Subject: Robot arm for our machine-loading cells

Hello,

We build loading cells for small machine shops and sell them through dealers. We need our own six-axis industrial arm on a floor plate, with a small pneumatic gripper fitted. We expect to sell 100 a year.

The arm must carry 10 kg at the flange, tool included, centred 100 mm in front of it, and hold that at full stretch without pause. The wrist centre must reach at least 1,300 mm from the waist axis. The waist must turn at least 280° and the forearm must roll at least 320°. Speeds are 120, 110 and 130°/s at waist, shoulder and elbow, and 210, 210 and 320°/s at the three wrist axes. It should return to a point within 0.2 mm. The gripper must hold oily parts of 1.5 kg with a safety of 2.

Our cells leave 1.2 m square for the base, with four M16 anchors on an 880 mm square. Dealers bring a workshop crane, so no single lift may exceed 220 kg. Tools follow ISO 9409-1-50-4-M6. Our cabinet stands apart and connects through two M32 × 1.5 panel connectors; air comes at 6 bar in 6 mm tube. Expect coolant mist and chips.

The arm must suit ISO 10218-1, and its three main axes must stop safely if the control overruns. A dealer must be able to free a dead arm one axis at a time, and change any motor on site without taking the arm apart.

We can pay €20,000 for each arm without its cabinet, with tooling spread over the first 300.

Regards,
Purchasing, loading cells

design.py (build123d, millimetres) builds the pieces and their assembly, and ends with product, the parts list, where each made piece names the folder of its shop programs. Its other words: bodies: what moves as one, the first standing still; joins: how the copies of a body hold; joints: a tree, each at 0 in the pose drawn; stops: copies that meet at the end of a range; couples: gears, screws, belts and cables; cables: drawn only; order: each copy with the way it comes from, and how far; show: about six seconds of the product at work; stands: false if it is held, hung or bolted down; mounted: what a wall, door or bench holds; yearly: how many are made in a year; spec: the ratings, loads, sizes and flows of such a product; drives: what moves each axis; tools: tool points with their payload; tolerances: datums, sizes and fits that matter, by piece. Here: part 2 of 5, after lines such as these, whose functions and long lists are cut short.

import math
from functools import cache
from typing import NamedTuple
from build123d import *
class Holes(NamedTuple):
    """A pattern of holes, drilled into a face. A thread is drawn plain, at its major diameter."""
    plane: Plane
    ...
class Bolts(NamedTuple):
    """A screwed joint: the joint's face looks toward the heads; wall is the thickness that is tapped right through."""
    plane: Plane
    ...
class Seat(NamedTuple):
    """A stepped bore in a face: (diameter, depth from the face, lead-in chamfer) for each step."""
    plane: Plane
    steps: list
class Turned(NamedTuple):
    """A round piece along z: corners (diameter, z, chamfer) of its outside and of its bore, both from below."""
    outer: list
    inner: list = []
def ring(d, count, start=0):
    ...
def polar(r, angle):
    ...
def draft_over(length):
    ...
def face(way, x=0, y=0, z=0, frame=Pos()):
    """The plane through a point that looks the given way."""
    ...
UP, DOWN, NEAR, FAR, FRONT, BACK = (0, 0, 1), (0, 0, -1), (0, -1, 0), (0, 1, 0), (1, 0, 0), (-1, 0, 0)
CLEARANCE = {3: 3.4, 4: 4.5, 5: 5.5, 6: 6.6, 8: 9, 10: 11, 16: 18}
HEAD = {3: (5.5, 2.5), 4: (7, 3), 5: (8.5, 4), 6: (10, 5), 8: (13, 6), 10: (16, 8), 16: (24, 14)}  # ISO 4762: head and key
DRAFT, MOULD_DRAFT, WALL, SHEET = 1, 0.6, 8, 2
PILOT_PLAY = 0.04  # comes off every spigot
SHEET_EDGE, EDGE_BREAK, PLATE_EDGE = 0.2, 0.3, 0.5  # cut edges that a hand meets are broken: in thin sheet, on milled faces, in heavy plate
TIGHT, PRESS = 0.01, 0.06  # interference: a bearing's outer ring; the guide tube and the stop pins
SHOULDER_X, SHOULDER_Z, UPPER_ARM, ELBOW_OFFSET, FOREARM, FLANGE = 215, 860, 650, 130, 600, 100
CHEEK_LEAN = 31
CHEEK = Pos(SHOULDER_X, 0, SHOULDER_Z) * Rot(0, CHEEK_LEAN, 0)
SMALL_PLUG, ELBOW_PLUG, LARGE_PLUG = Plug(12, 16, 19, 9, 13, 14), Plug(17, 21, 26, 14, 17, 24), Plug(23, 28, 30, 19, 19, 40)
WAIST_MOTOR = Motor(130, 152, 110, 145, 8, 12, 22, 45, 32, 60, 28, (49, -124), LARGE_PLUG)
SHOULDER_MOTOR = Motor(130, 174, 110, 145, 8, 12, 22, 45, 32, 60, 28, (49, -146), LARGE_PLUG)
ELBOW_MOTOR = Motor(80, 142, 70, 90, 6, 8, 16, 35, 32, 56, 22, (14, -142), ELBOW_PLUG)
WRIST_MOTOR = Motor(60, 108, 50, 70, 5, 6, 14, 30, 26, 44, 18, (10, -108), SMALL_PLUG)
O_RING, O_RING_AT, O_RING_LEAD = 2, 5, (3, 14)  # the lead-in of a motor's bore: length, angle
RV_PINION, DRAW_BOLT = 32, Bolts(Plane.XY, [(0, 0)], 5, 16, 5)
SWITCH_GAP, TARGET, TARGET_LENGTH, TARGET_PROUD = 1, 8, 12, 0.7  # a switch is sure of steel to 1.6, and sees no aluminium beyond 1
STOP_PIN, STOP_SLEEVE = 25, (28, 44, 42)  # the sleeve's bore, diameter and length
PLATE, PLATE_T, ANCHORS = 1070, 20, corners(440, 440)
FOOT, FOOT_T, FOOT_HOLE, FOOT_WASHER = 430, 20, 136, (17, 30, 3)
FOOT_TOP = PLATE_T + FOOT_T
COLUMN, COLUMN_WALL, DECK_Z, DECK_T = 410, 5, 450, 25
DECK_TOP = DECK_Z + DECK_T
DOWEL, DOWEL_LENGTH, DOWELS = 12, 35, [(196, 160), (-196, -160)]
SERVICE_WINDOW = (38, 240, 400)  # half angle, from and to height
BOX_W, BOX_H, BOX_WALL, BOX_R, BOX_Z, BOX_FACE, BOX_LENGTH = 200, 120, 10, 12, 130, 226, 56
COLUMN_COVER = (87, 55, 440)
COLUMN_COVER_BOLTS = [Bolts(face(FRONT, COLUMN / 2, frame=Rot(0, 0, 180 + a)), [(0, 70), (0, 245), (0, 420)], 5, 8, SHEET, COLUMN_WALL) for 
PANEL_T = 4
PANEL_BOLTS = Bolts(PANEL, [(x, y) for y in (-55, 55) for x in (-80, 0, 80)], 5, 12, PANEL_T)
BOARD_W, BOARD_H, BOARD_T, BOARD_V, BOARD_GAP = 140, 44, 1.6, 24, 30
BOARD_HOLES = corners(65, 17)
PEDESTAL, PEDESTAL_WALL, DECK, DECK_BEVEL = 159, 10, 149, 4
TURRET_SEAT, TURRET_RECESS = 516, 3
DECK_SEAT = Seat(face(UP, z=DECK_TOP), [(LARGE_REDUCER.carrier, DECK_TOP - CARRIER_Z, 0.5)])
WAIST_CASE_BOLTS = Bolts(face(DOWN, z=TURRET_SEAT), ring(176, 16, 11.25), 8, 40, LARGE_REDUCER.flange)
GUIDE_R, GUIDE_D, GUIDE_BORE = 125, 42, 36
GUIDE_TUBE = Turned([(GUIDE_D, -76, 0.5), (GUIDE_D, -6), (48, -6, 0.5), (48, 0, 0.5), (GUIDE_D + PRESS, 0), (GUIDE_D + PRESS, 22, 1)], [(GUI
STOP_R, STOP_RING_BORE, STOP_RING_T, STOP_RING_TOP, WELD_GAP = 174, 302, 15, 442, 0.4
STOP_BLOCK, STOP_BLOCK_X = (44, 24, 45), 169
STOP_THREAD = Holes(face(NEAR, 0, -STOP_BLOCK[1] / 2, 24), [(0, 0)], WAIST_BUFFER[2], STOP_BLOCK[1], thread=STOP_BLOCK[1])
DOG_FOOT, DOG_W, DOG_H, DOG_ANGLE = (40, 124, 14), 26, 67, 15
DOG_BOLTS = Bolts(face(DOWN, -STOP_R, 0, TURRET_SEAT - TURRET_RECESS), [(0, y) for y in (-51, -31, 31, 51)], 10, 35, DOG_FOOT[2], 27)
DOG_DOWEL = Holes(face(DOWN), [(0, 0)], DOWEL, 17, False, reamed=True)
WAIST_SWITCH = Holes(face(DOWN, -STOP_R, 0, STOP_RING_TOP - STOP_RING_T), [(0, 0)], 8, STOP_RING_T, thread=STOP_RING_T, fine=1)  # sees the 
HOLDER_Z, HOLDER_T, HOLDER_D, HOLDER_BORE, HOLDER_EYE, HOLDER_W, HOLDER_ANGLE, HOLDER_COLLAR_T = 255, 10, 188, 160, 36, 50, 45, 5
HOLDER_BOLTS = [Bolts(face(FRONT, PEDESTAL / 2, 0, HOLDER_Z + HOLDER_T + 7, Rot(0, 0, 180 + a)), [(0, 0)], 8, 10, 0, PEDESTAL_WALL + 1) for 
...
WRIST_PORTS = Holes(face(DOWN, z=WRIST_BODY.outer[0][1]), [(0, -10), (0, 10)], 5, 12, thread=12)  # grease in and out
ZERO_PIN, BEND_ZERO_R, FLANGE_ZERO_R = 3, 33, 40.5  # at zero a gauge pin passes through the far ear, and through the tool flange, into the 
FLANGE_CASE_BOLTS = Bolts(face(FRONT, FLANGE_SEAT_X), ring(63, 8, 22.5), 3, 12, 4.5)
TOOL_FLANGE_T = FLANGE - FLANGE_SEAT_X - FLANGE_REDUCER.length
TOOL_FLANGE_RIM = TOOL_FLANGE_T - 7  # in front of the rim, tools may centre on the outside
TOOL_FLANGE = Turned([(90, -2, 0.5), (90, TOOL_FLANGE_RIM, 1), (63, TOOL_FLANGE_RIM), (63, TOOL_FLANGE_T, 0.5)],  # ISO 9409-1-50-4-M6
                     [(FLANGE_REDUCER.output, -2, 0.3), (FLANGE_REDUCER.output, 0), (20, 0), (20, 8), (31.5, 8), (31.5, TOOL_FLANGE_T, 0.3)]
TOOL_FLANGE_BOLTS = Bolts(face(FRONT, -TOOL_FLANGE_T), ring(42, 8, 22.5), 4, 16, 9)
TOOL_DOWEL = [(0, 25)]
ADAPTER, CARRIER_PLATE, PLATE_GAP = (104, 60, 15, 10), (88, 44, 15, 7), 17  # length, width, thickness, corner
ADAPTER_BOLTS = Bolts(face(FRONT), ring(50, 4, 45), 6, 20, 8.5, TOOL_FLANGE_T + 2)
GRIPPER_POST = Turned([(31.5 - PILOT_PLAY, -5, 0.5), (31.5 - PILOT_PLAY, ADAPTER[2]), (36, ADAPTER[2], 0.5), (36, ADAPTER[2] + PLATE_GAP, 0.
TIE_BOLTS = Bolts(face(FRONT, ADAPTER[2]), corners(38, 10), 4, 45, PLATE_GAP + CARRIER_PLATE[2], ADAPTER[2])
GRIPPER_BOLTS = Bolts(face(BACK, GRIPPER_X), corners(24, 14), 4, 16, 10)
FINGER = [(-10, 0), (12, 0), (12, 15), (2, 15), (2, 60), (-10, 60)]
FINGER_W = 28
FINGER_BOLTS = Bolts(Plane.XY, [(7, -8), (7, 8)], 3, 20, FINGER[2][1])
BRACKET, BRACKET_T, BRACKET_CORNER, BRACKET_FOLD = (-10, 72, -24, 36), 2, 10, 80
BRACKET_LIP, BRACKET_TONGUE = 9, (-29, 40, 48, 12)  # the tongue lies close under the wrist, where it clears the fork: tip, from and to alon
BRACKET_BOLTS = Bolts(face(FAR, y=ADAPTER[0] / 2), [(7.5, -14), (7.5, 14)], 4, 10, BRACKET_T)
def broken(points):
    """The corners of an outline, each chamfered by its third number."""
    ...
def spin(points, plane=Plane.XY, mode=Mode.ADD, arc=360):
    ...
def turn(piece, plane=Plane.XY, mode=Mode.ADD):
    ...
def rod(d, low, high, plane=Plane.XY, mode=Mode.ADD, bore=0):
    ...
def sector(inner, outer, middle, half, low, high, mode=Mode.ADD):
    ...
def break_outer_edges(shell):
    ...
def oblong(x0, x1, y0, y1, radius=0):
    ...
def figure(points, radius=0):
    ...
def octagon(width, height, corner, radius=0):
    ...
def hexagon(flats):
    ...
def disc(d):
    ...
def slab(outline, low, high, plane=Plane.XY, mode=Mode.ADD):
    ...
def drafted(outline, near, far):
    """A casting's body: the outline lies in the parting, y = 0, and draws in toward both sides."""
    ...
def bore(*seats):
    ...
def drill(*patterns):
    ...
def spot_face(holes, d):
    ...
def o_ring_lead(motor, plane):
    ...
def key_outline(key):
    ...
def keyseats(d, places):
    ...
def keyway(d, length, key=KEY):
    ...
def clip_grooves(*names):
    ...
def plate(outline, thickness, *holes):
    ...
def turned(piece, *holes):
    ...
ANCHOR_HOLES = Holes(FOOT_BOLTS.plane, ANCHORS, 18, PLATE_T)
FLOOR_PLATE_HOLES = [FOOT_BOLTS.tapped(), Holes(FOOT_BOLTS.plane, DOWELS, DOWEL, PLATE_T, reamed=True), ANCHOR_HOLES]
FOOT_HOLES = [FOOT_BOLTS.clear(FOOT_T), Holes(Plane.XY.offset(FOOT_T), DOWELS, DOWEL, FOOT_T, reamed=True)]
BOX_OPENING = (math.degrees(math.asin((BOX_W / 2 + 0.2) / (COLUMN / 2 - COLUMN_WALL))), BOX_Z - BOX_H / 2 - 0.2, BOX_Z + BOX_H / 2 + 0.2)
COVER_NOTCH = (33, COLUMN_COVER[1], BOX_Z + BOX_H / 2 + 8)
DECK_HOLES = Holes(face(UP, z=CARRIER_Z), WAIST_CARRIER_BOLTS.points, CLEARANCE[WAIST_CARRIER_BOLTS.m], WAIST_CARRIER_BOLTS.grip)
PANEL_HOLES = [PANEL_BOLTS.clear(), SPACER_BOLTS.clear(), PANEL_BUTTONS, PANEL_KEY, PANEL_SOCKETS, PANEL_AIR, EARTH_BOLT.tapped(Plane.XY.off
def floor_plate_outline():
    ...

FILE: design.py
def make_floor_plate():
    with BuildPart() as part:
        slab(floor_plate_outline(), 0, PLATE_T)
        drill(ANCHOR_HOLES)
        chamfer(part.edges().group_by(Axis.Z)[-1], PLATE_EDGE)
        drill(*FLOOR_PLATE_HOLES[:2])
    return part.part


def foot_outline():
    return oblong(-FOOT / 2, FOOT / 2, -FOOT / 2, FOOT / 2, 8)


def make_foot():
    with BuildPart() as part:
        slab(foot_outline(), 0, FOOT_T)
        chamfer(part.edges().group_by(Axis.Z)[-1], PLATE_EDGE)
        rod(FOOT_HOLE, 0, FOOT_T, mode=Mode.SUBTRACT)
        drill(*FOOT_HOLES)
    return part.part


def make_column():
    with BuildPart() as part:
        rod(COLUMN, FOOT_TOP, DECK_TOP, bore=COLUMN - 2 * COLUMN_WALL)
        for opening in (SERVICE_WINDOW, BOX_OPENING):
            sector(COLUMN / 4, COLUMN, 180, *opening, mode=Mode.SUBTRACT)
        drill(*[b.tapped() for b in COLUMN_COVER_BOLTS])
    return part.part


def make_column_cover():
    with BuildPart() as part:
        sector(COLUMN / 2, COLUMN / 2 + SHEET, 180, *COLUMN_COVER)
        sector(COLUMN / 4, COLUMN, 180, *COVER_NOTCH, mode=Mode.SUBTRACT)
        break_outer_edges(part)
        drill(*[b.clear(plane=b.plane) for b in COLUMN_COVER_BOLTS])
    return part.part


def make_pedestal():
    with BuildPart() as part:
        rod(PEDESTAL, FOOT_TOP, DECK_Z, bore=PEDESTAL - 2 * PEDESTAL_WALL)
        drill(*[b.tapped() for b in HOLDER_BOLTS])
    return part.part


def make_deck():
    with BuildPart() as part:
        rod(DECK, DECK_Z, DECK_TOP)
        chamfer(part.edges().group_by(Axis.Z)[0], DECK_BEVEL)
        bore(DECK_SEAT)
        drill(DECK_HOLES)
    return part.part


def stop_ring_outline():
    with BuildSketch() as outline:
        Circle((COLUMN - WELD_GAP) / 2 - COLUMN_WALL)
        Circle(STOP_RING_BORE / 2, mode=Mode.SUBTRACT)
    return outline.sketch


def make_stop_ring():
    with BuildPart() as part:
        slab(stop_ring_outline(), STOP_RING_TOP - STOP_RING_T, STOP_RING_TOP)
        drill(WAIST_SWITCH)
    return part.part


def panel_outline(inset=0):
    return oblong(inset - BOX_W / 2, BOX_W / 2 - inset, inset - BOX_H / 2, BOX_H / 2 - inset, BOX_R - inset)


def make_connector_box():
    with BuildPart() as part:
        slab(panel_outline(), -BOX_LENGTH, 0)
        slab(panel_outline(BOX_WALL), -BOX_LENGTH, 0, mode=Mode.SUBTRACT)
        drill(PANEL_BOLTS.tapped(Plane.XY))
    return part.part


def make_connector_panel():
    return plate(panel_outline(), PANEL_T, *PANEL_HOLES)


def make_brake_board():
    return plate(oblong(-BOARD_W / 2, BOARD_W / 2, -BOARD_H / 2, BOARD_H / 2), BOARD_T, Holes(Plane.XY.offset(BOARD_T), BOARD_HOLES, 3.2, BOARD_T))


def make_stop_block():
    length, width, height = STOP_BLOCK
    return plate(oblong(-length / 2, length / 2, -width / 2, width / 2), height, STOP_THREAD)


def dog_outlines():
    """The foot, and the wedge whose flanks lie flat on the buffers."""
    x, y = DOG_FOOT[0] / 2, DOG_FOOT[1] / 2
    outer, inner = (DOG_W / 2 + side * x * math.tan(math.radians(DOG_ANGLE)) for side in (1, -1))
    return oblong(-x, x, -y, y, 5), figure([(x, inner), (-x, outer), (-x, -outer), (x, -inner)], 3)


def make_stop_dog():
    foot, wedge = dog_outlines()
    with BuildPart() as part:
        slab(foot, 0, DOG_FOOT[2])
        slab(wedge, DOG_FOOT[2], DOG_H)
        drill(DOG_BOLTS.clear(), DOG_DOWEL)
    return part.part


def stop_pin(seat):
    """Pressed in to its shoulder; the head keeps the sleeve on."""
    shank, (neck, _, length) = seat.steps[-1][1] - pin_face(seat) - 1, STOP_SLEEVE
    return Turned([(STOP_PIN + PRESS, -shank, 1), (STOP_PIN + PRESS, 0), (neck, 0), (neck, length), (neck + 6, length), (neck + 6, length + 4, 1)])


def pin_face(seat):
    return sum(depth for _, depth, _ in seat.steps[:-1])


def make_shoulder_stop_pin():
    return turned(stop_pin(SHOULDER_STOPS[0]))


def make_elbow_stop_pin():
    return turned(stop_pin(ELBOW_STOP))


def make_guide_tube():
    return turned(GUIDE_TUBE)


def make_holder_collar():
    with BuildPart() as part:
        rod(HOLDER_D, 0, HOLDER_COLLAR_T, bore=PEDESTAL + WELD_GAP)
    return part.part


def make_cable_holder():
    angle = math.degrees(math.acos((HOLDER_D - HOLDER_W) / 2 / GUIDE_R))
    (x0, y0), (x1, y1) = polar(HOLDER_D / 2, angle), polar(HOLDER_W / 2, angle)
    with BuildPart() as part:
        with BuildSketch():
            with BuildLine():
                ThreePointArc((x0, y0), (-HOLDER_D / 2, 0), (x0, -y0))
                Line((x0, -y0), (GUIDE_R + x1, -y1))
                ThreePointArc((GUIDE_R + x1, -y1), (GUIDE_R + HOLDER_W / 2, 0), (GUIDE_R + x1, y1))
                Line((GUIDE_R + x1, y1), (x0, y0))
            make_face()
            Circle(HOLDER_BORE / 2, mode=Mode.SUBTRACT)
            with Locations((GUIDE_R, 0)):
                Circle(HOLDER_EYE / 2, mode=Mode.SUBTRACT)
        extrude(amount=HOLDER_T)
    return part.part


# ================================================================ turret
def turret_outline(radius, top, bottom, root):
    """The turret from the side: the rear box, and the cheek that leans forward to the shoulder."""
    slope = math.tan(math.radians(CHEEK_LEAN))
    front, crown, rear = [(SHOULDER_X + x, SHOULDER_Z + z) for x, z in (polar(radius, a - CHEEK_LEAN) for a in (0, 90, 180))]
    crease = (rear[0] - (rear[1] - top) * slope, top)
    with BuildSketch() as outline:
        with BuildLine():
            ThreePointArc(front, crown, rear)
            Polyline(rear, crease, (-TURRET_R - 20, top), (-TURRET_R - 20, bottom), (front[0] - (front[1] - bottom) * slope, bottom), front)
        make_face()
        fillet(outline.vertices().sort_by_distance((*crease, 0))[0], root)
    return outline.sketch


def turret_limit(wall):
    """The round of the turret's back, and the step that the skirt ring closes round."""
    with BuildPart() as limit:
        rod(2 * (TURRET_WAIST_R - wall), TURRET_BOTTOM - 10, SKIRT_TOP + 1 + wall)
        rod(2 * (TURRET_R - wall), SKIRT_TOP + 1 + wall, 1000)
        slab(oblong(0, 400, -150, 150), SKIRT_TOP + 1 + wall, 1000)
    return limit.part


def head_corner():
    """The web that closes the notch between the head's two lugs, at the reducer."""
    return figure([(SHOULDER_X + x, SHOULDER_Z + z) for x, z in ((40, 40), (HEAD_HALF - 1, 40), (HEAD_HALF - 1, HEAD_FLAT - 1), (HEAD_FLAT - 1, HEAD_HALF - 1), (40, HEAD_HALF - 1))])


@cache
def turret_skin():
    grow = draft_over(TURRET_HALF)
    half, flat = HEAD_HALF + grow, HEAD_FLAT + grow
    lugs = [(-flat, -flat), (half, -flat), (half, flat), (flat, flat), (flat, half), (-flat, half)]
    with BuildPart() as skin:
        add(drafted(turret_outline(CHEEK_R + grow, TURRET_TOP + grow, TURRET_SEAT, 8), TURRET_HALF, TURRET_HALF))
        sides = skin.faces().filter_by(Plane.XZ)
        fillet([e for side in sides for e in side.edges() if e.center().Z > TURRET_FLOOR and e.center().X > -TURRET_R], TURRET_EDGE)
        add(turret_limit(0), mode=Mode.INTERSECT)
        add(drafted(figure([(SHOULDER_X + x, SHOULDER_Z + z) for x, z in lugs]), -HEAD_NEAR, HEAD_FAR))
        slab(head_corner(), -HEAD_FAR, -HEAD_FACET, Plane.XZ)
        extrude(face(FAR, y=TURRET_HALF - SIDE_WALL, frame=CHEEK) * oblong(-105, 105, -105, 122, 104), HEAD_FAR - TURRET_HALF + SIDE_WALL, taper=DRAFT)
        reach = TURRET_HALF + LEDGE[3]
        with BuildPart() as ledge:
            add(drafted(oblong(LEDGE[0] - grow, LEDGE[1] + grow, TURRET_SEAT + 4, LEDGE[2] + grow, LEDGE_EDGE + 4), reach, reach))
            fillet([e for side in ledge.faces().filter_by(Plane.XZ) for e in side.edges()], LEDGE_EDGE)
        with BuildPart():
            add(drafted(oblong(-TURRET_R, TURRET_R, TURRET_BOTTOM - 10, TURRET_FLOOR + 2), TURRET_R, TURRET_R))
            rod(COLUMN, TURRET_BOTTOM, SKIRT_TOP, mode=Mode.INTERSECT)
    return skin.part


@cache
def turret_room():
    half = TURRET_HALF - SIDE_WALL
    grow = draft_over(TURRET_HALF)
    with BuildPart() as room:
        add(drafted(turret_outline(CHEEK_R + grow - WALL, TURRET_TOP + grow - WALL, TURRET_FLOOR, 8 + WALL), half, half))
        sides = room.faces().filter_by(Plane.XZ)
        fillet([e for side in sides for e in side.edges()], 4)
        add(turret_limit(WALL), mode=Mode.INTERSECT)
        turn(Turned([(204, -24), (196, STOCK)]), WAIST_MOTOR_BOLTS.plane, Mode.SUBTRACT)
        turn(Turned([(236, -40), (232, STOCK)]), SHOULDER_MOTOR_BOLTS.plane, Mode.SUBTRACT)
        for seat in SHOULDER_STOPS:
            turn(Turned([(46, -58), (50, -10)]), seat.plane, Mode.SUBTRACT)
        slab(oblong(*SIDE_WINDOW, 16), -SIDE_WALL - 5, 30, SIDE_COVER_BOLTS.plane)
        slab(oblong(*CHEEK_WINDOW, 24), -SIDE_WALL - 5, 30, CHEEK_COVER_BOLTS.plane)
        slab(oblong(*TOP_WINDOW, 16), -WALL - 5, 30, TOP_COVER_BOLTS.plane)
        slab(oblong(*BACK_WINDOW, 16), -WALL - 5, 25, CHEEK_BACK)
        slab(oblong(*FRONT_WINDOW, 15), -WALL - 5, 25, FRONT_COVER_BOLTS.plane)
    return room.part


def grown(box, gap):
    return box[0] - gap, box[1] + gap, box[2] - gap, box[3] + gap


def top_cover_outline(end, gap=0):
    with BuildSketch() as outline:
        add(oblong(-TURRET_R, end, -TOP_COVER_HALF - gap, TOP_COVER_HALF + gap))
        Circle(TOP_COVER_R + gap, mode=Mode.INTERSECT)
        fillet(outline.vertices(), 10 + gap)
    return outline.sketch


def from_behind(bolts):
    """The tapped holes of a joint, drilled from the wall's other side."""
    p = bolts.plane
    return bolts._replace(points=[(x, -y) for x, y in bolts.points]).tapped(Plane(p.offset(-bolts.wall).origin, p.x_dir, -p.z_dir))


TURRET_HOLES = [b.tapped() for b in (DOG_BOLTS, WAIST_CASE_BOLTS, WAIST_MOTOR_BOLTS, SHOULDER_CASE_BOLTS, SHOULDER_MOTOR_BOLTS, SIDE_COVER_BOLTS, CHEEK_COVER_BOLTS, TOP_COVER_BOLTS, FRONT_COVER_BOLTS, *SKIRT_BOLTS)]
TURRET_HOLES += [from_behind(b) for b in (TURRET_BLOCK_BOLTS, TURRET_BOND)] + [WAIST_PORTS, SHOULDER_PORTS, SHOULDER_SWITCH, NIPPLES]
TURRET_HOLES.append(Holes(DOG_BOLTS.plane, DOG_DOWEL.points, DOWEL, DOG_BOLTS.wall, reamed=True))


def cover_seats():
    """The covers' flat seats, sunk into the turret's draft."""
    return [(TOP_COVER_BOLTS.plane, top_cover_outline(CREASE_X - 3, 1)), (CHEEK_BACK, oblong(3, TOP_COVER_LEG + 1, -TOP_COVER_HALF - 1, TOP_COVER_HALF + 1, 11)),
            (FRONT_COVER_BOLTS.plane, oblong(*grown(FRONT_COVER, 1), 11))]


def make_turret():
    with BuildPart() as part:
        add(turret_skin())
        add(turret_room(), mode=Mode.SUBTRACT)
        bore(WAIST_SEAT, SHOULDER_SEAT, GUIDE_SEAT, *SHOULDER_STOPS)
        for motor, bolts in ((WAIST_MOTOR, WAIST_MOTOR_BOLTS), (SHOULDER_MOTOR, SHOULDER_MOTOR_BOLTS)):
            rod(LARGE_MOTOR_FACE, 0, STOCK + 1, bolts.plane, Mode.SUBTRACT)
            o_ring_lead(motor, bolts.plane)
        for plane, outline in cover_seats():
            slab(outline, 0, STOCK, plane, Mode.SUBTRACT)
        drill(*TURRET_HOLES)
    return part.part


SKIRT_HOLES = [b.clear(plane=b.plane) for b in SKIRT_BOLTS]


def skirt_section(points=SKIRT_RING):
    with BuildSketch(Plane.XZ) as section:
        Polygon(*points, align=None)
        fillet([v for v in section.vertices() if SKIRT_PARTING < v.Y < SKIRT_TOP and v.X > SKIRT_R], 10)
        fillet(section.vertices().group_by(Axis.Y)[-1], 2)
    return section.sketch


def make_skirt_ring():
    with BuildPart() as part:
        revolve(skirt_section(), Axis.Z)
        drill(*SKIRT_HOLES)
    return part.part


def make_skirt_band():
    with BuildPart() as part:
        sector(BAND_R, BAND_R + BAND_T, 180, 180 - BAND_GAP / 2, BAND_FROM, BAND_TO)
        break_outer_edges(part)
        drill(*SKIRT_HOLES, BAND_HOLE)
    return part.part


def make_side_cover():
    return plate(oblong(*SIDE_COVER, 3), SHEET, SIDE_COVER_BOLTS.clear())


def make_cheek_cover():
    return plate(figure(CHEEK_COVER, 3), SHEET, CHEEK_COVER_BOLTS.clear())


def make_top_cover():
    angle = 90 - CHEEK_LEAN
    setback = TOP_COVER_BEND * math.tan(math.radians(angle / 2))
    start = CREASE_X - setback
    with BuildPart() as part:
        slab(top_cover_outline(CREASE_X + TOP_COVER_LEG), 0, SHEET)
        split(bisect_by=face(BACK, start))
        revolve(part.faces().sort_by(Axis.X)[-1], Axis((start, 0, TOP_COVER_BEND), NEAR), angle)
        with BuildSketch(Pos(0, 0, -TURRET_TOP) * CHEEK_BACK.location) as leg:
            add(oblong(setback, TOP_COVER_LEG, -TOP_COVER_HALF, TOP_COVER_HALF))
            fillet(leg.vertices().group_by(Axis.X)[-1], 10)
        extrude(amount=SHEET)
        drill(TOP_COVER_BOLTS.clear())
    return part.part


def make_front_cover():
    with BuildPart() as part:
        slab(oblong(*FRONT_COVER, 10), 0, SHEET)
        slab(oblong(*FRONT_WINDOW, 15), 0, SHEET, mode=Mode.SUBTRACT)
        drill(FRONT_COVER_BOLTS.clear())
    return part.part


DUCT_HOLES = DUCT_BOLTS.clear(plane=DUCT_BOLTS.plane)


def make_cable_duct():
    with BuildPart() as part:
        slab(oblong(-DUCT_W / 2, DUCT_W / 2, 0, DUCT_H), 0, DUCT_TO - DUCT_FROM)
        slab(oblong(DUCT_WALL - DUCT_W / 2, DUCT_W / 2 - DUCT_WALL, DUCT_WALL, DUCT_H), 0, DUCT_TO - DUCT_FROM, mode=Mode.SUBTRACT)
        drill(DUCT_HOLES)
    return part.part


def make_duct_end():
    return plate(oblong(-DUCT_W / 2, DUCT_W / 2, 0, DUCT_H), SHEET)


def make_duct_outlet():
    return plate(oblong(-DUCT_W / 2, DUCT_W / 2, 0, DUCT_H), WALL, OUTLET_HOLE)


# ================================================================ upper arm
def beam_section(z, wall=0):
    """At its foot the beam flares into the shoulder's hub."""
    share = (z - BEAM[0][0]) / (BEAM[1][0] - BEAM[0][0])
    _, half, near, far = (a + (b - a) * share for a, b in zip(*BEAM))
    flare = BLEND_R - math.sqrt(BLEND_R ** 2 - max(BLEND_HEIGHTS[-1] - z, 0) ** 2)
    half, near, far = half + flare - wall, near + wall, far - wall
    side = [(half - draft_over(ARM_PARTING - near), near), (half, ARM_PARTING), (half - draft_over(far - ARM_PARTING), far)]
    with BuildSketch(Plane.XY.offset(z)) as section:
        Polygon(*side, *[(-x, y) for x, y in side[::-1]], align=None)
        fillet([v for v in section.vertices() if abs(v.Y - ARM_PARTING) > 1], 4 if wall else BEAM_EDGE)
    return section.sketch


def hub(size, z, stock=0):
    radius, near, far, edge = size
    with BuildSketch(Plane.XY.offset(z)) as section:
        Polygon((0, near - stock), (radius - draft_over(ARM_PARTING - near + stock), near - stock), (radius, ARM_PARTING), (radius - draft_over(far - ARM_PARTING), far), (0, far), align=None)
        fillet(section.vertices().group_by(Axis.Y)[-1].sort_by(Axis.X)[-1], edge)
    revolve(section.sketch, Axis((0, 0, z), FAR))


@cache
def arm_skin(stock=0):
    x, z, length, width, near = ARM_LUG
    with BuildPart() as skin:
        loft([beam_section(z) for z in (BLEND_HEIGHTS[-1], BEAM[1][0])], ruled=True)
        loft([beam_section(z) for z in BLEND_HEIGHTS])
        hub(SHOULDER_HUB, 0, stock)
        hub(ELBOW_HUB, UPPER_ARM, stock)
        extrude(face(NEAR, x, BEAM[0][2], z) * oblong(-length / 2, length / 2, -width / 2, width / 2, 3), BEAM[0][2] - near, taper=2 * DRAFT)
        reach, low, high, near, far = ELBOW_LUG
        with Locations((0, ARM_PARTING, UPPER_ARM)):
            add(drafted(oblong(ELBOW_HUB[0] - 8, reach, low, high, 4), ARM_PARTING - near, far - ARM_PARTING))
            add(drafted(Pos(*ELBOW_TARGET_AT) * disc(TARGET_BOSS), ARM_PARTING - ELBOW_HUB[1] + stock, far - ARM_PARTING))
    return skin.part


@cache
def arm_room():
    w, h = HATCH_WINDOW
    with BuildPart() as room:
        loft([beam_section(z, WALL) for z in BEAM_ROOM], ruled=True)
        for low, high, near, far in CHANNELS:
            slab(oblong(-CHANNEL_W / 2, CHANNEL_W / 2, near, far, 5), low, high)
        for bolts in HATCH_BOLTS:
            slab(oblong(-w / 2, w / 2, -h / 2, h / 2, 10), -WALL - 4, 20, bolts.plane)
    return room.part


ARM_TARGETS = [Holes(cup.plane, [spot], TARGET, TARGET_LENGTH, False, reamed=True)  # steel pins for the home switches
               for cup, spot in ((SHOULDER_CUP, polar(SWITCH_R, -90 - CHEEK_LEAN)), (ELBOW_CUP, ELBOW_TARGET_AT))]
ARM_HOLES = [b.clear(plane=b.plane) for b in (SHOULDER_CARRIER_BOLTS, ELBOW_CARRIER_BOLTS)] + [b.tapped() for b in (SHOULDER_CAP_BOLTS, ELBOW_CAP_BOLTS, CLAMP_BOLTS, ARM_BOND, *HATCH_BOLTS)] + [TAIL_HOLE, *ARM_TARGETS]


def make_upper_arm():
    with BuildPart() as part:
        add(arm_skin())
        add(arm_room(), mode=Mode.SUBTRACT)
        bore(SHOULDER_CUP, ELBOW_CUP, SHOULDER_RECESS, ELBOW_RECESS)
        drill(*ARM_HOLES, *ARM_TOOLING)
    return part.part


def make_hatch():
    return plate(oblong(-HATCH[0] / 2, HATCH[0] / 2, -HATCH[1] / 2, HATCH[1] / 2, 3), SHEET, HATCH_BOLTS[0].clear())


def make_shoulder_cap():
    return plate(disc(SHOULDER_CAP), SHEET, SHOULDER_CAP_BOLTS.clear())


def make_elbow_cap():
    return plate(disc(ELBOW_CAP), SHEET, ELBOW_CAP_BOLTS.clear(), Holes(Plane.XY.offset(SHEET), [(0, 0)], CAP_HOLE, SHEET))


# ================================================================ elbow
@cache
def elbow_skin(stock=0):
    front, axis = SIDE_BOX / 2, face(FRONT, z=ELBOW_OFFSET)
    outline = [(ELBOW_REAR - 10, ELBOW_LOW), (front, ELBOW_LOW), (front, ELBOW_TOP - ELBOW_CHAMFER), (front - ELBOW_CHAMFER, ELBOW_TOP), (ELBOW_REAR - 10, ELBOW_TOP)]
    with BuildPart() as skin:
        add(drafted(figure(outline), ELBOW_HALF, ELBOW_HALF))
        fillet([e for side in skin.faces().filter_by(Plane.XZ) for e in side.edges() if e.center().X > ELBOW_REAR], 4)
        add(drafted(oblong(-front, front, -front, front, SIDE_BOX_R), -SIDE_BOX_FACE, ELBOW_SEAT_Y + stock))
        with BuildSketch(Plane(axis.origin, (0, 0, 1), (0, 1, 0))) as barrel:
            Polygon((0, BULGE_FROM), (BULGE / 2, BULGE_FROM), (BULGE / 2, BULGE_TO), (COLLAR / 2, BULGE_TO), (COLLAR / 2, COLLAR_END + stock), (0, COLLAR_END + 1.5 * stock), align=None)
            fillet([v for v in barrel.vertices() if v.X > 1 and v.Y < COLLAR_END], 3)
        revolve(axis=Axis(axis.origin, FRONT))
        if stock:
            add(drafted(oblong(ELBOW_REAR - stock - 1, 300, -100, 300), 150, 150), mode=Mode.INTERSECT)
        else:
            split(bisect_by=face(FRONT, ELBOW_REAR))
    return skin.part


def gear_room_outline():
    width, low, high = GEAR_ROOM
    return figure(broken([(-width / 2, low), (width / 2, low), (width / 2, high, 22), (-width / 2, high, 22)]), 10)


@cache
def elbow_rooms():
    axis = face(FRONT, z=ELBOW_OFFSET)
    with BuildPart() as gears:
        slab(gear_room_outline(), ELBOW_REAR - 30, BULKHEAD[0] - STOCK, Plane.YZ)
        with BuildPart():
            slab(gear_room_outline(), BULKHEAD[1], SIDE_BOX / 2 - WALL - 2, Plane.YZ)
            slab(figure(broken([(-10, 0), (SIDE_BOX / 2 - WALL - 1, 0), (SIDE_BOX / 2 - WALL - 1, GEAR_ROOM[2] + 1, 20), (-10, GEAR_ROOM[2] + 1)])), -ELBOW_HALF, ELBOW_HALF, Plane.XZ, Mode.INTERSECT)
        turn(Turned([(34, -36), (36, 0)]), ELBOW_STOP.plane, Mode.SUBTRACT)
        rod(BULKHEAD_CORE, BULKHEAD[0] - 10, BULKHEAD[1] + 10, axis)
        rod(COLLAR_CORE, 50, COLLAR_END + 35, axis)
    with BuildPart() as motor:
        slab(oblong(-64, 64, -64, 61, 8), STOCK, -SIDE_BOX_FACE + ELBOW_MOTOR_BOLTS.plane.origin.Y - 18, ELBOW_MOTOR_BOLTS.plane)
        slab(octagon(122, 120, 14, 6), -20, 30, LID_BOLTS.plane)
        rod(ELBOW_MOTOR.spigot - 2 * STOCK, -40, 30, ELBOW_SEAT.plane)
    return gears.part, motor.part

ELBOW_HOLES = [b.tapped() for b in (ELBOW_CASE_BOLTS, ELBOW_MOTOR_BOLTS, LID_BOLTS, ROLL_CASE_BOLTS, COLLAR_CAP_BOLTS, MOTOR_PLATE_BOLTS, VALVE_BOLTS)]
ELBOW_HOLES += [ELBOW_PORTS, GEAR_ROOM_PORTS, LOOM_INLET, BULKHEAD_HOLE, LEAD_HOLE, KEY_HOLES, *ELBOW_PLUGS, ELBOW_BUFFER, ELBOW_SWITCH, ROLL_SWITCH]
ELBOW_SPOTS = [(ELBOW_PLUGS[1], PLUG_SPOT), (ELBOW_PLUGS[2], PLUG_SPOT), (ELBOW_BUFFER, 22), (ROLL_SWITCH, 18)]


def make_elbow_housing():
    with BuildPart() as part:
        add(elbow_skin())
        add(elbow_rooms(), mode=Mode.SUBTRACT)
        bore(ELBOW_SEAT, ROLL_SEAT, COLLAR_SEAT, ELBOW_STOP)
        rod(ELBOW_MOTOR_FACE, 0, STOCK + 1, ELBOW_MOTOR_BOLTS.plane, Mode.SUBTRACT)
        o_ring_lead(ELBOW_MOTOR, ELBOW_MOTOR_BOLTS.plane)
        slab(oblong(*grown(VALVE_PAD, 4), 9), 0, STOCK, KEY_HOLES.plane, Mode.SUBTRACT)
        for holes, d in ELBOW_SPOTS:
            spot_face(holes, d)
        drill(*ELBOW_HOLES)
    return part.part


def make_elbow_lid():
    return plate(oblong(-LID / 2, LID / 2, -LID / 2, LID / 2, 9), SHEET, LID_BOLTS.clear())


def make_loom_conduit():
    with BuildPart() as part:
        rod(CONDUIT, 0, CONDUIT_LENGTH, bore=CONDUIT - 2 * CONDUIT_WALL)
    return part.part


def wrist_motor_at(axis):
    y, z = polar(MODULE * TEETH, MOTOR_ANGLES[axis])
    return ELBOW_REAR - MOTOR_PLATE_T, y, ELBOW_OFFSET + z


WRIST_MOTOR_BOLTS = [Bolts(face(BACK, *wrist_motor_at(axis)), ring(WRIST_MOTOR.circle, 4, 45), 5, 16, WRIST_MOTOR.flange, MOTOR_PLATE_T) for axis in MOTOR_ANGLES]
MOTOR_PLATE_SEATS = [Seat(b.plane, [(WRIST_MOTOR.spigot, MOTOR_PLATE_T, 0.5)]) for b in WRIST_MOTOR_BOLTS]
MOTOR_PLATE_SEATS += [Seat(face(BACK, ELBOW_REAR - MOTOR_PLATE_T, y, z), [(d, MOTOR_PLATE_T, 0.5)]) for y, z, d in ((LOOM_Y, LOOM_Z, BULKHEAD_HOLE.d), (0, MOTOR_LEAD_Z, LEAD_HOLE.d))]
PLATE_DOWELS = Holes(MOTOR_PLATE_BOLTS.plane, [(-34, -40), (34, -40)], 6, 9, False, reamed=True)
ELBOW_HOLES.append(PLATE_DOWELS)
MOTOR_PLATE_HOLES = [MOTOR_PLATE_BOLTS.clear(plane=MOTOR_PLATE_BOLTS.plane), PLATE_DOWELS._replace(plane=PLATE_DOWELS.plane.offset(MOTOR_PLATE_T), depth=MOTOR_PLATE_T, through=True)]
MOTOR_PLATE_HOLES += [b.tapped() for b in (*WRIST_MOTOR_BOLTS, ELBOW_BLOCK_BOLTS, ELBOW_BOND, *REAR_COVER_BOLTS)]


def make_motor_plate():
    with BuildPart() as part:
        slab(oblong(*MOTOR_PLATE, 8), ELBOW_REAR - MOTOR_PLATE_T, ELBOW_REAR, Plane.YZ)
        bore(*MOTOR_PLATE_SEATS)
        drill(*MOTOR_PLATE_HOLES)
    return part.part


def rear_cover_body(wall):
    rear, low, high = REAR_COVER[0] + wall, REAR_COVER[1] + wall, REAR_COVER[2] - wall
    front, half, corner = ELBOW_REAR + wall, ELBOW_HALF - wall, REAR_COVER_CHAMFER - 0.6 * wall
    wider, narrower = (abs(x - REAR_COVER_BOLTS[0].plane.origin.X) * math.tan(math.radians(MOULD_DRAFT)) for x in (front, rear))
    with BuildPart() as body:
        with BuildSketch(Plane.XZ) as side:
            Polygon(*broken([(front, low - wider), (front, high + wider), (rear, high - narrower, corner), (rear, low + narrower, corner)]), align=None)
            fillet([v for v in side.vertices() if v.X < ELBOW_REAR - 1], 24 - wall)
        extrude(amount=ELBOW_HALF + 1, both=True)
        for way in (NEAR, FAR):
            split(bisect_by=Plane((front, way[1] * (half + wider), 0), z_dir=(-wider - narrower, way[1] * (front - rear), 0)), keep=Keep.BOTTOM)
        sides = body.faces().sort_by(Axis.Y)
        fillet([e for f in (sides[0], sides[-1]) for e in f.edges() if e.center().X < ELBOW_REAR - 1], REAR_COVER_EDGE - wall)
    return body.part


HOSE_HOLES = Holes(face(UP, frame=Pos(REAR_COVER_BOLTS[0].plane.origin.X, 0, REAR_COVER[2]) * Rot(0, -MOULD_DRAFT, 0)), [(-118, 8), (-107, -9), (-84, 0)], 10, REAR_COVER_WALL + 3)
REAR_COVER_HOLES = [HOSE_HOLES, *[b.clear(plane=b.plane) for b in REAR_COVER_BOLTS]]


def make_rear_cover():
    with BuildPart() as part:
        add(rear_cover_body(0))
        add(rear_cover_body(REAR_COVER_WALL), mode=Mode.SUBTRACT)
        drill(*REAR_COVER_HOLES)
    return part.part


# ================================================================ wrist drives
def gear_outline():
    """Involute teeth of 20 degrees, one of them on +x."""
    pitch = MODULE * TEETH / 2
    base, radii = pitch * math.cos(math.radians(20)), (pitch - 1.25 * MODULE, pitch, pitch + MODULE)

    def involute(r):
        return math.tan(math.acos(base / r)) - math.acos(base / r)

    halves = [math.degrees((math.pi * MODULE / 2 - BACKLASH) / (2 * pitch) + involute(pitch) - involute(r)) for r in radii]
    with BuildSketch() as outline:
        with BuildLine():
            for k in range(TEETH):
                at, step = 360 * k / TEETH, 360 / TEETH
                rising, falling = ([polar(r, at + side * h) for r, h in zip(radii, halves)] for side in (-1, 1))
                ThreePointArc(*rising)
                Line(rising[-1], falling[-1])
                ThreePointArc(*falling[::-1])
                Line(falling[0], polar(radii[0], at + step - halves[0]))
        make_face()
    return outline.sketch


def set_screw_hole(hub_d, z):
    return Holes(face(FRONT, hub_d / 2, 0, z), [(0, 0)], 4, hub_d / 2 - 1, thread=hub_d / 2 - 1)


def wheel_blank(axis):
    hole, hub_d = WHEEL_BORES[axis]
    tip = MODULE * (TEETH + 2)
    return Turned([(tip, 0), (tip, GEAR_W), (hub_d, GEAR_W, 0.8), (hub_d, 2 * GEAR_W, 0.5)], [(hole, 0, 0.3), (hole, 2 * GEAR_W, 0.3)])


def pinion_blank(axis):
    low, tip = WHEELS_AT[axis] - PINIONS_FROM, MODULE * (TEETH + 2)
    return Turned([(PINION_HUB, 0, 0.5), (PINION_HUB, low, 0.8), (tip, low), (tip, low + GEAR_W)], [(WRIST_MOTOR.shaft, 0, 0.3), (WRIST_MOTOR.shaft, low + GEAR_W, 0.3)])


def spur_gear(blank, low, screw, key):
    with BuildPart() as part:
        turn(blank)
        with BuildSketch(Plane.XY.offset(low)):
            Circle(MODULE * TEETH)
            add(gear_outline(), mode=Mode.SUBTRACT)
        extrude(amount=GEAR_W, mode=Mode.SUBTRACT)
        keyway(*blank.inner[-1][:2], key)
        drill(screw)
    return part.part


def wheel(axis):
    return spur_gear(wheel_blank(axis), 0, set_screw_hole(WHEEL_BORES[axis][1], 1.5 * GEAR_W), KEY)


def pinion(axis):
    return spur_gear(pinion_blank(axis), WHEELS_AT[axis] - PINIONS_FROM, set_screw_hole(PINION_HUB, PINION_SCREW_AT), MOTOR_KEY)


def make_roll_wheel():
    return wheel("roll")


def make_bend_wheel():
    return wheel("bend")


def make_flange_wheel():
    return wheel("flange")


def make_roll_pinion():
    return pinion("roll")


def make_bend_pinion():
    return pinion("bend")


def make_flange_pinion():
    return pinion("flange")


SPINDLE_HOLES = [Holes(face(DOWN), SPINDLE_BOLTS.points, CLEARANCE[SPINDLE_BOLTS.m], SPINDLE_BOLTS.grip), NECK_BOLTS.tapped(Plane.XY.offset(SPINDLE_LENGTH)), SPINDLE_TARGET]
NECK_HOLES = [Holes(face(DOWN), NECK_BOLTS.points, CLEARANCE[NECK_BOLTS.m], NECK_BOLTS.grip), FOREARM_BOLTS.clear(plane=Plane.XY.offset(NECK_LENGTH - NECK_FLANGE)),
              FOREARM_DOWEL._replace(plane=Plane.XY.offset(NECK_LENGTH))]


def make_spindle():
    return turned(SPINDLE, *SPINDLE_HOLES)


def make_inner_spacer():
    return turned(INNER_SPACER)


def make_outer_spacer():
    return turned(OUTER_SPACER)


def make_bearing_shim():
    hole, d, thickness = BEARING_SHIM
    with BuildPart() as part:
        rod(d, 0, thickness, bore=hole)
    return part.part


def make_collar_cap():
    return turned(COLLAR_CAP, COLLAR_CAP_BOLTS.clear(10))


def neck_square():
    width, height, radius = NECK_SQUARE
    return oblong(-width / 2, width / 2, -height / 2, height / 2, radius)


def make_neck():
    with BuildPart() as part:
        turn(NECK)
        slab(neck_square(), -10, NECK_LENGTH, mode=Mode.INTERSECT)
        chamfer([e for side in part.faces().filter_by(Plane.XY).sort_by(Axis.Z)[-2:] for e in side.outer_wire().edges()], EDGE_BREAK)
        drill(*NECK_HOLES)
    return part.part


def shaft(piece, places):
    with BuildPart() as part:
        turn(piece)
        keyseats(piece.outer[0][0], places)
    return part.part


def make_drive_tube():
    return shaft(DRIVE_TUBE, TUBE_KEYS)


def make_drive_bar():
    return shaft(DRIVE_BAR, BAR_KEYS)


def make_cross_shaft():
    return shaft(CROSS_SHAFT, CROSS_KEYS)


def make_cartridge():
    return turned(CARTRIDGE, CARTRIDGE_BOLTS[0].clear())


def make_bevel_box():
    with BuildPart() as part:
        turn(BEVEL_BOX)
        clip_grooves("Tube", "Bar")
        slab(oblong(*BEVEL_WINDOW, 5.5), -35, 35, Plane.YZ, Mode.SUBTRACT)
        drill(BEVEL_BOX_BOLTS.clear(plane=face(DOWN)), BEVEL_KEY_HOLES)
    return part.part


# ================================================================ forearm and wrist
def nosed(rear, high, centre, radius):
    with BuildSketch() as outline:
        with BuildLine():
            upper = Line((rear, high), (centre, radius))
            TangentArc((centre, radius), (centre, -radius), tangent=upper % 1)
            Polyline((centre, -radius), (rear, -high), (rear, high))
        make_face()
    return outline.sketch


@cache
def forearm_skin(stock=0):
    with BuildPart() as skin:
        slab(nosed(FOREARM_FROM - stock, FOREARM_HIGH, FOREARM, NOSE_R), -FOREARM_HALF, FOREARM_HALF, Plane.XZ)
        fillet([e for side in skin.faces().filter_by(Plane.XZ) for e in side.edges() if e.center().X > FOREARM_FROM + 1], FOREARM_EDGE)
        gap = oblong(FORK_FROM, FOREARM + 100, -FORK_HALF, FORK_HALF, 6)
        wide = oblong(*grown((FORK_FROM, FOREARM + 100, -FORK_HALF, FORK_HALF), 1.5), 7.5)
        loft([Pos(0, 0, -60) * wide, gap, Pos(0, 0, 60) * wide], ruled=True, mode=Mode.SUBTRACT)
    return skin.part


@cache
def forearm_room():
    with BuildPart() as room:
        loft([Plane.YZ.offset(x) * oblong(-w / 2, w / 2, -h / 2, h / 2, r) for x, w, h, r in FOREARM_ROOM], ruled=True)
        rod(56, FOREARM_FROM - 40, FOREARM_ROOM[0][0] + 5, Plane.YZ)
    return room.part


FOREARM_HOLES = [b.tapped() for b in (FOREARM_BOLTS, BEVEL_BOX_BOLTS, BEND_CASE_BOLTS, *CARTRIDGE_BOLTS, *IDLER_BOLTS, *LABEL_BOLTS, COVER_BOLTS[0]._replace(points=COVER_BOLTS[0].points[:2]), COVER_BOLTS[1])]
FOREARM_HOLES += [FOREARM_DOWEL, FOREARM_PORTS, Holes(COVER_BOLTS[1].plane, [(BEND_ZERO_R, 0)], ZERO_PIN, FOREARM_HALF - FORK_HALF, reamed=True)]


def make_forearm():
    with BuildPart() as part:
        add(forearm_skin())
        add(forearm_room(), mode=Mode.SUBTRACT)
        bore(FOREARM_SEAT, BEND_SEAT, *CARTRIDGE_SEATS)
        drill(*FOREARM_HOLES)
    return part.part


def belt_cover_outline():
    with BuildSketch() as outline:
        add(nosed(COVER_FROM, COVER_HIGH, 0, COVER_NOSE))
        fillet(outline.vertices().group_by(Axis.X)[0], 8)
    return outline.sketch


def belt_room_outline():
    with BuildSketch() as outline:
        add(nosed(COVER_FROM + 20, COVER_HIGH - 5, 0, COVER_NOSE - 5))
        for x, y in LABEL_BOLTS[0].points[2:] + COVER_BOLTS[0].points[:2]:
            with Locations((x, y + math.copysign(9, y))):
                Circle(15, mode=Mode.SUBTRACT)
        add(oblong(COVER_BOLTS[0].points[2][0] - 6, COVER_NOSE, -COVER_NOSE, COVER_NOSE), mode=Mode.SUBTRACT)
        fillet([v for v in outline.vertices() if abs(v.X) > 1], 6.5)
    return outline.sketch


BELT_COVER_HOLES = [LABEL_BOLTS[1].clear(), COVER_BOLTS[0].clear(COVER_T)]


def make_belt_cover():
    with BuildPart() as part:
        slab(belt_cover_outline(), 0, COVER_T)
        fillet(part.edges().group_by(Axis.Z)[-1], COVER_EDGE)
        slab(belt_room_outline(), 0, COVER_T - COVER_WALL, mode=Mode.SUBTRACT)
        drill(*BELT_COVER_HOLES)
    return part.part


def make_label_plate():
    with BuildPart() as part:
        slab(oblong(*LABEL, 3), 0, LABEL_T)
        chamfer(part.edges().group_by(Axis.Z)[-1], SHEET_EDGE)
        drill(LABEL_BOLTS[0]._replace(grip=LABEL_T).clear())
    return part.part


WRIST_HOLES = [FLANGE_CASE_BOLTS.tapped(Plane.XY.offset(FLANGE_SEAT_X)), Holes(face(BACK, WRIST_BOLTS.plane.origin.Y), WRIST_BOLTS.points, CLEARANCE[WRIST_BOLTS.m], WRIST_BOLTS.grip), WRIST_PORTS,
               *[Holes(plane, [(0, r)], ZERO_PIN, 6, False, reamed=True) for plane, r in ((WRIST_FAR_SEAT.plane, BEND_ZERO_R), (Plane.XY.offset(WRIST_FRONT), FLANGE_ZERO_R))]]


def make_wrist_body():
    with BuildPart() as part:
        turn(WRIST_BODY)
        for seat in (WRIST_NEAR_SEAT, WRIST_FAR_SEAT):
            slab(oblong(-WRIST_CHEEK, WRIST_CHEEK, -WRIST_CHEEK, WRIST_CHEEK), 0, 10, seat.plane, Mode.SUBTRACT)
            bore(seat)
        drill(*WRIST_HOLES)
    return part.part


TOOL_FLANGE_HOLES = [TOOL_FLANGE_BOLTS.clear(TOOL_FLANGE_T), ADAPTER_BOLTS.tapped(Plane.XY.offset(TOOL_FLANGE_T)), Holes(Plane.XY.offset(TOOL_FLANGE_T), TOOL_DOWEL, 6, 9, False, reamed=True),
                     Holes(Plane.XY.offset(TOOL_FLANGE_RIM), [(0, FLANGE_ZERO_R)], ZERO_PIN, TOOL_FLANGE_RIM + 2, reamed=True)]


def make_tool_flange():
    return turned(TOOL_FLANGE, *TOOL_FLANGE_HOLES)


# ================================================================ gripper
ADAPTER_SEAT = Seat(Plane.XY.offset(ADAPTER[2]), [(31.5, ADAPTER[2], 0.5)])
ADAPTER_HOLES = [ADAPTER_BOLTS.clear(ADAPTER[2]), TIE_BOLTS.tapped(ADAPTER_SEAT.plane), Holes(ADAPTER_SEAT.plane, TOOL_DOWEL, 6, ADAPTER[2], reamed=True),
                 BRACKET_BOLTS._replace(points=[p[::-1] for p in BRACKET_BOLTS.points]).tapped(face(FRONT, ADAPTER[0] / 2))]
CARRIER_PLATE_HOLES = [GRIPPER_BOLTS.clear(CARRIER_PLATE[2]), TIE_BOLTS._replace(grip=CARRIER_PLATE[2]).clear(), Holes(Plane.XY.offset(CARRIER_PLATE[2]), [(0, 0)], 16, CARRIER_PLATE[2], reamed=True)]


def make_adapter_plate():
    length, width, thickness, corner = ADAPTER
    with BuildPart() as part:
        slab(octagon(length, width, corner), 0, thickness)
        bore(ADAPTER_SEAT)
        drill(*ADAPTER_HOLES)
    return part.part


def make_carrier_plate():
    length, width, thickness, corner = CARRIER_PLATE
    return plate(octagon(length, width, corner), thickness, *CARRIER_PLATE_HOLES)


def make_gripper_post():
    return turned(GRIPPER_POST)


def make_finger():
    with BuildPart() as part:
        slab(figure(FINGER), -FINGER_W / 2, FINGER_W / 2, Plane.XZ)
        drill(FINGER_BOLTS.clear())
    return part.part


def bracket_outlines():
    """The plate, which ends where the fold begins, and the lip, which begins where it ends."""
    (rear, front, top, fold), (tip, start, end, width) = BRACKET, BRACKET_TONGUE
    short = front - BRACKET_CORNER
    with BuildSketch() as side:
        Polygon((rear, top), (front, top), (front, fold - BRACKET_CORNER), (short, fold), (rear, fold), align=None)
        fillet(side.vertices().group_by(Axis.Y)[0], 8)
    with BuildSketch() as lip:
        Polygon((rear, 0), (short, 0), (short, BRACKET_LIP), (rear + width, BRACKET_LIP), (tip + width, end), (tip, end), (tip, start), (rear, BRACKET_LIP), align=None)
        fillet([v for v in lip.vertices() if v.Y > 1], 3)
    return side.sketch, lip.sketch


def make_hose_bracket():
    (side, lip), fold = bracket_outlines(), Pos(0, BRACKET[3], -BRACKET_T)
    with BuildPart() as part:
        slab(side, 0, BRACKET_T)
        revolve(part.faces().sort_by(Axis.Y)[-1], Axis(fold.position, BACK), BRACKET_FOLD)
        slab(lip, BRACKET_T, 2 * BRACKET_T, Plane(fold * Rot(-BRACKET_FOLD, 0, 0)))
        drill(BRACKET_BOLTS.clear())
    return part.part


# ================================================================ bought parts
@cache
def make_cap_screw(m, length):
    head, key = HEAD[m]
    with BuildPart() as part:
        turn(Turned([(m, -length, min(0.12 * m, 0.6)), (m, 0), (head, 0), (head, m, 0.06 * m)]))
        slab(hexagon(key), 0.45 * m, m, mode=Mode.SUBTRACT)
    return part.part


@cache
def make_button_screw(m, length):
    with BuildPart() as part:
        turn(Turned([(m, -length, 0.12 * m), (m, 0), (1.9 * m, 0), (1.9 * m, 0.08 * m), (1.72 * m, 0.22 * m), (0.8 * m, 0.55 * m)]))
        slab(hexagon(0.6 * m), 0.2 * m, m, mode=Mode.SUBTRACT)
    return part.part


@cache
def make_set_screw():
    with BuildPart() as part:
        turn(Turned([(4, -5, 0.5), (4, 0)]))
        slab(hexagon(2), -2, 0, mode=Mode.SUBTRACT)
    return part.part


@cache
def make_screw_plug():
    with BuildPart() as part:
        turn(Turned([(8, -8, 0.5), (8, 0, 0.5)]))
        slab(hexagon(4), -4, 0, mode=Mode.SUBTRACT)
    return part.part


@cache
def make_key():
    return plate(key_outline(KEY), KEY.side)


@cache
def make_dowel(d, length):
    return turned(Turned([(d, 0, d / 10), (d, length, d / 10)]))


@cache
def make_sleeve(hole, d, length):
    return turned(Turned([(d, 0), (d, length)], [(hole, 0), (hole, length)]))


def make_inner_ring(hole, d, width):
    return make_sleeve(hole, hole + 0.32 * (d - hole), width)


def make_outer_ring(hole, d, width):
    return make_sleeve(hole + 0.32 * (d - hole) + 0.1, d, width)


def make_circlip(hole, groove, z):
    with BuildPart() as part:
        sector(hole / 2 - 1.5, groove / 2, 0, 155, z, z + CIRCLIP_T)
    return part.part


@cache
def make_o_ring(spigot):
    with BuildPart() as part:
        Torus((spigot - 3 + O_RING) / 2, O_RING / 2)
    return part.part


@cache
def make_lip_seal(hole, d, width):
    with BuildPart() as part:
        spin([(d / 2, 0), (d / 2, width), (hole / 2 + 1, width), (hole / 2 - 0.2, 1.5), (hole / 2 + 1, 0.5), (hole / 2 + 2.5, width - 1.5), (d / 2 - 1.5, width - 1.5), (d / 2 - 1.5, 0)])
    return part.part


def o_ring_groove(spigot, z):
    rod(spigot + 1, z - 1.4, z + 1.4, mode=Mode.SUBTRACT, bore=spigot - 3)


def motor_outline(motor):
    flat = motor.circle / 2 - HEAD[motor.m][0] / 2 - 2
    return octagon(motor.side, motor.side, motor.side - flat * math.sqrt(2), 3)


def stator_length(motor):
    return motor.length - motor.brake - motor.cap_length


@cache
def make_motor_stator(motor):
    half = motor.side / 2
    with BuildPart() as part:
        slab(oblong(-half, half, -half, half, motor.side / 8), -motor.flange, 0)
        slab(motor_outline(motor), -stator_length(motor), -motor.flange)
        turn(Turned([(motor.spigot - PILOT_PLAY, 0), (motor.spigot - PILOT_PLAY, 3 if motor is WRIST_MOTOR else 9, 0.5)]))
        if motor is not WRIST_MOTOR:
            o_ring_groove(motor.spigot, O_RING_AT)
        rod(half + 1, 8 - stator_length(motor), -motor.flange - 4, mode=Mode.SUBTRACT)
        rod(motor.shaft + 0.05, -motor.length, 10, mode=Mode.SUBTRACT)
        drill(Holes(Plane.XY, ring(motor.circle, 4, 45), CLEARANCE[motor.m], motor.flange))
    return part.part


@cache
def make_motor_brake(motor):
    with BuildPart() as part:
        slab(motor_outline(motor), -motor.brake, 0)
        rod(0.7 * motor.side + 2, -8, 0, mode=Mode.SUBTRACT)
        rod(motor.shaft + 1, -motor.brake, 0, mode=Mode.SUBTRACT)
    return part.part


@cache
def make_motor_resolver(motor):
    with BuildPart() as part:
        turn(Turned([(motor.cap, -motor.cap_length, 1), (motor.cap, 0)], [(0.6 * motor.cap + 1, 3 - motor.cap_length), (0.6 * motor.cap + 1, 0)]))
    return part.part


@cache
def make_motor_rotor(motor):
    rear = -stator_length(motor)
    with BuildPart() as part:
        turn(Turned([(motor.shaft - SLIP, 5 - motor.length), (motor.shaft - SLIP, motor.shaft_length, 0.5)]))
        rod(motor.side / 2, rear + 9, -motor.flange - 5)
        rod(0.7 * motor.side, rear - 7, rear - 1)
        rod(0.6 * motor.cap, 5 - motor.length, rear - motor.brake - 2)
        if motor is WRIST_MOTOR:
            slab(key_outline(MOTOR_KEY), -MOTOR_KEY.sunk, MOTOR_KEY.side - MOTOR_KEY.sunk, face(FRONT, motor.shaft / 2, 0, 16))
        else:
            slab(oblong(0, motor.shaft / 2 + 2, -2.5, 2.5), 14, motor.shaft_length - 3)  # key, DIN 6885
            drill(DRAW_BOLT.tapped(Plane.XY.offset(motor.shaft_length)))
    return part.part


@cache
def make_motor_socket(plug=SMALL_PLUG):
    with BuildPart() as part:
        rod(plug.m, 0, 8)
        slab(oblong(-1, 1, plug.m / 2 - 2, plug.m), 2, 8, mode=Mode.SUBTRACT)
    return part.part


@cache
def make_motor_plug(plug=SMALL_PLUG):
    with BuildPart() as part:
        turn(Turned([(plug.d, 1), (plug.d, plug.height, 1)]))
        rod(plug.nose_d, 0, plug.nose, face(FRONT, z=plug.nose_at))
        rod(plug.m, 0, 8, mode=Mode.SUBTRACT)
    return part.part


def reducer_case(unit, bolts):
    barrel = unit.length - 6
    with BuildPart() as part:
        turn(Turned([(unit.spigot - PILOT_PLAY, -unit.spigot_length, 0.5), (unit.spigot - PILOT_PLAY, 0), (unit.d, 0, 0.5), (unit.d, unit.flange, 0.5), (unit.spigot, unit.flange), (unit.spigot, barrel, 0.5)],
                    [(unit.carrier + 0.05, -unit.spigot_length), (unit.carrier + 0.05, barrel - 7), (unit.carrier + 11, barrel - 7), (unit.carrier + 11, barrel)]))
        o_ring_groove(unit.spigot, -O_RING_AT)
        drill(bolts.clear())
    return part.part


def reducer_carrier(unit, bolts):
    """The output carrier, with the three spur gears of its crankshafts."""
    gear = 0.32 * unit.carrier
    with BuildPart() as part:
        turn(Turned([(unit.carrier - PILOT_PLAY, -unit.spigot_length), (unit.carrier - PILOT_PLAY, unit.length, 0.5)]))
        rod(RV_PINION + 2, -unit.spigot_length, 17, mode=Mode.SUBTRACT)
        for x, y in ring(RV_PINION + gear + 1, 3):
            rod(gear, -unit.spigot_length - 9, -unit.spigot_length - 2, face(UP, x, y))
            rod(gear / 3, -unit.spigot_length - 10, -unit.spigot_length, face(UP, x, y))
        drill(bolts.tapped(Plane.XY.offset(unit.length)))
    return part.part


def reducer_pinion(unit, motor):
    low, end = 11 - unit.motor_face, motor.shaft_length - unit.motor_face
    with BuildPart() as part:
        rod(RV_PINION, low, end + DRAW_BOLT.grip)
        rod(motor.shaft, low, end, mode=Mode.SUBTRACT)
        slab(oblong(0, motor.shaft / 2 + 2.2, -2.5, 2.5), low, end, mode=Mode.SUBTRACT)
        drill(DRAW_BOLT.clear(plane=Plane.XY.offset(end)))
    return part.part


def input_bearing_seats(unit):
    """Each seat has a shoulder for the outer ring, and room beyond it for the inner."""
    hole, d, width = unit.bearing
    rod((hole + d) / 2, unit.bearings_at[0], unit.bearings_at[1] + width + 1, mode=Mode.SUBTRACT)
    for z in unit.bearings_at:
        rod(d, z, z + width, mode=Mode.SUBTRACT)


def wave_case(unit, *holes):
    low, high = unit.case[0][1], unit.case[-1][1]
    with BuildPart() as part:
        turn(Turned(unit.case, [(unit.shaft + 1, low), (unit.shaft + 1, unit.cup - 1), (unit.output + 0.02, unit.cup - 1), (unit.output + 0.02, high)]))
        input_bearing_seats(unit)
        drill(*holes)
    return part.part


def wave_output(unit, bolts):
    """The flexspline with the inner ring of the crossed-roller bearing."""
    holes = bolts.tapped(Plane.XY.offset(unit.length))
    with BuildPart() as part:
        turn(Turned([(unit.output - PILOT_PLAY, unit.cup), (unit.output - PILOT_PLAY, unit.length, 0.3)]))
        rod(unit.output - 4, unit.cup, unit.length - holes.depth - 2, mode=Mode.SUBTRACT)
        if unit.bearings_at[1] > unit.cup:
            rod(unit.bearing[1] + 8, unit.bearings_at[1], unit.length)
            input_bearing_seats(unit)
        if unit.bore:
            rod(unit.bore + 2, unit.cup, unit.length, mode=Mode.SUBTRACT)
        drill(holes)
    return part.part


def wave_generator(unit, key_at):
    with BuildPart() as part:
        rod(unit.shaft - SLIP, unit.shaft_end, max(unit.cup + 1, unit.bearings_at[1] + unit.bearing[2]), bore=unit.bore)
        rod(unit.output - 4.1, unit.cup + 0.5, unit.cup + 7.5, bore=unit.bore)
        keyseats(unit.shaft, [key_at])
    return part.part
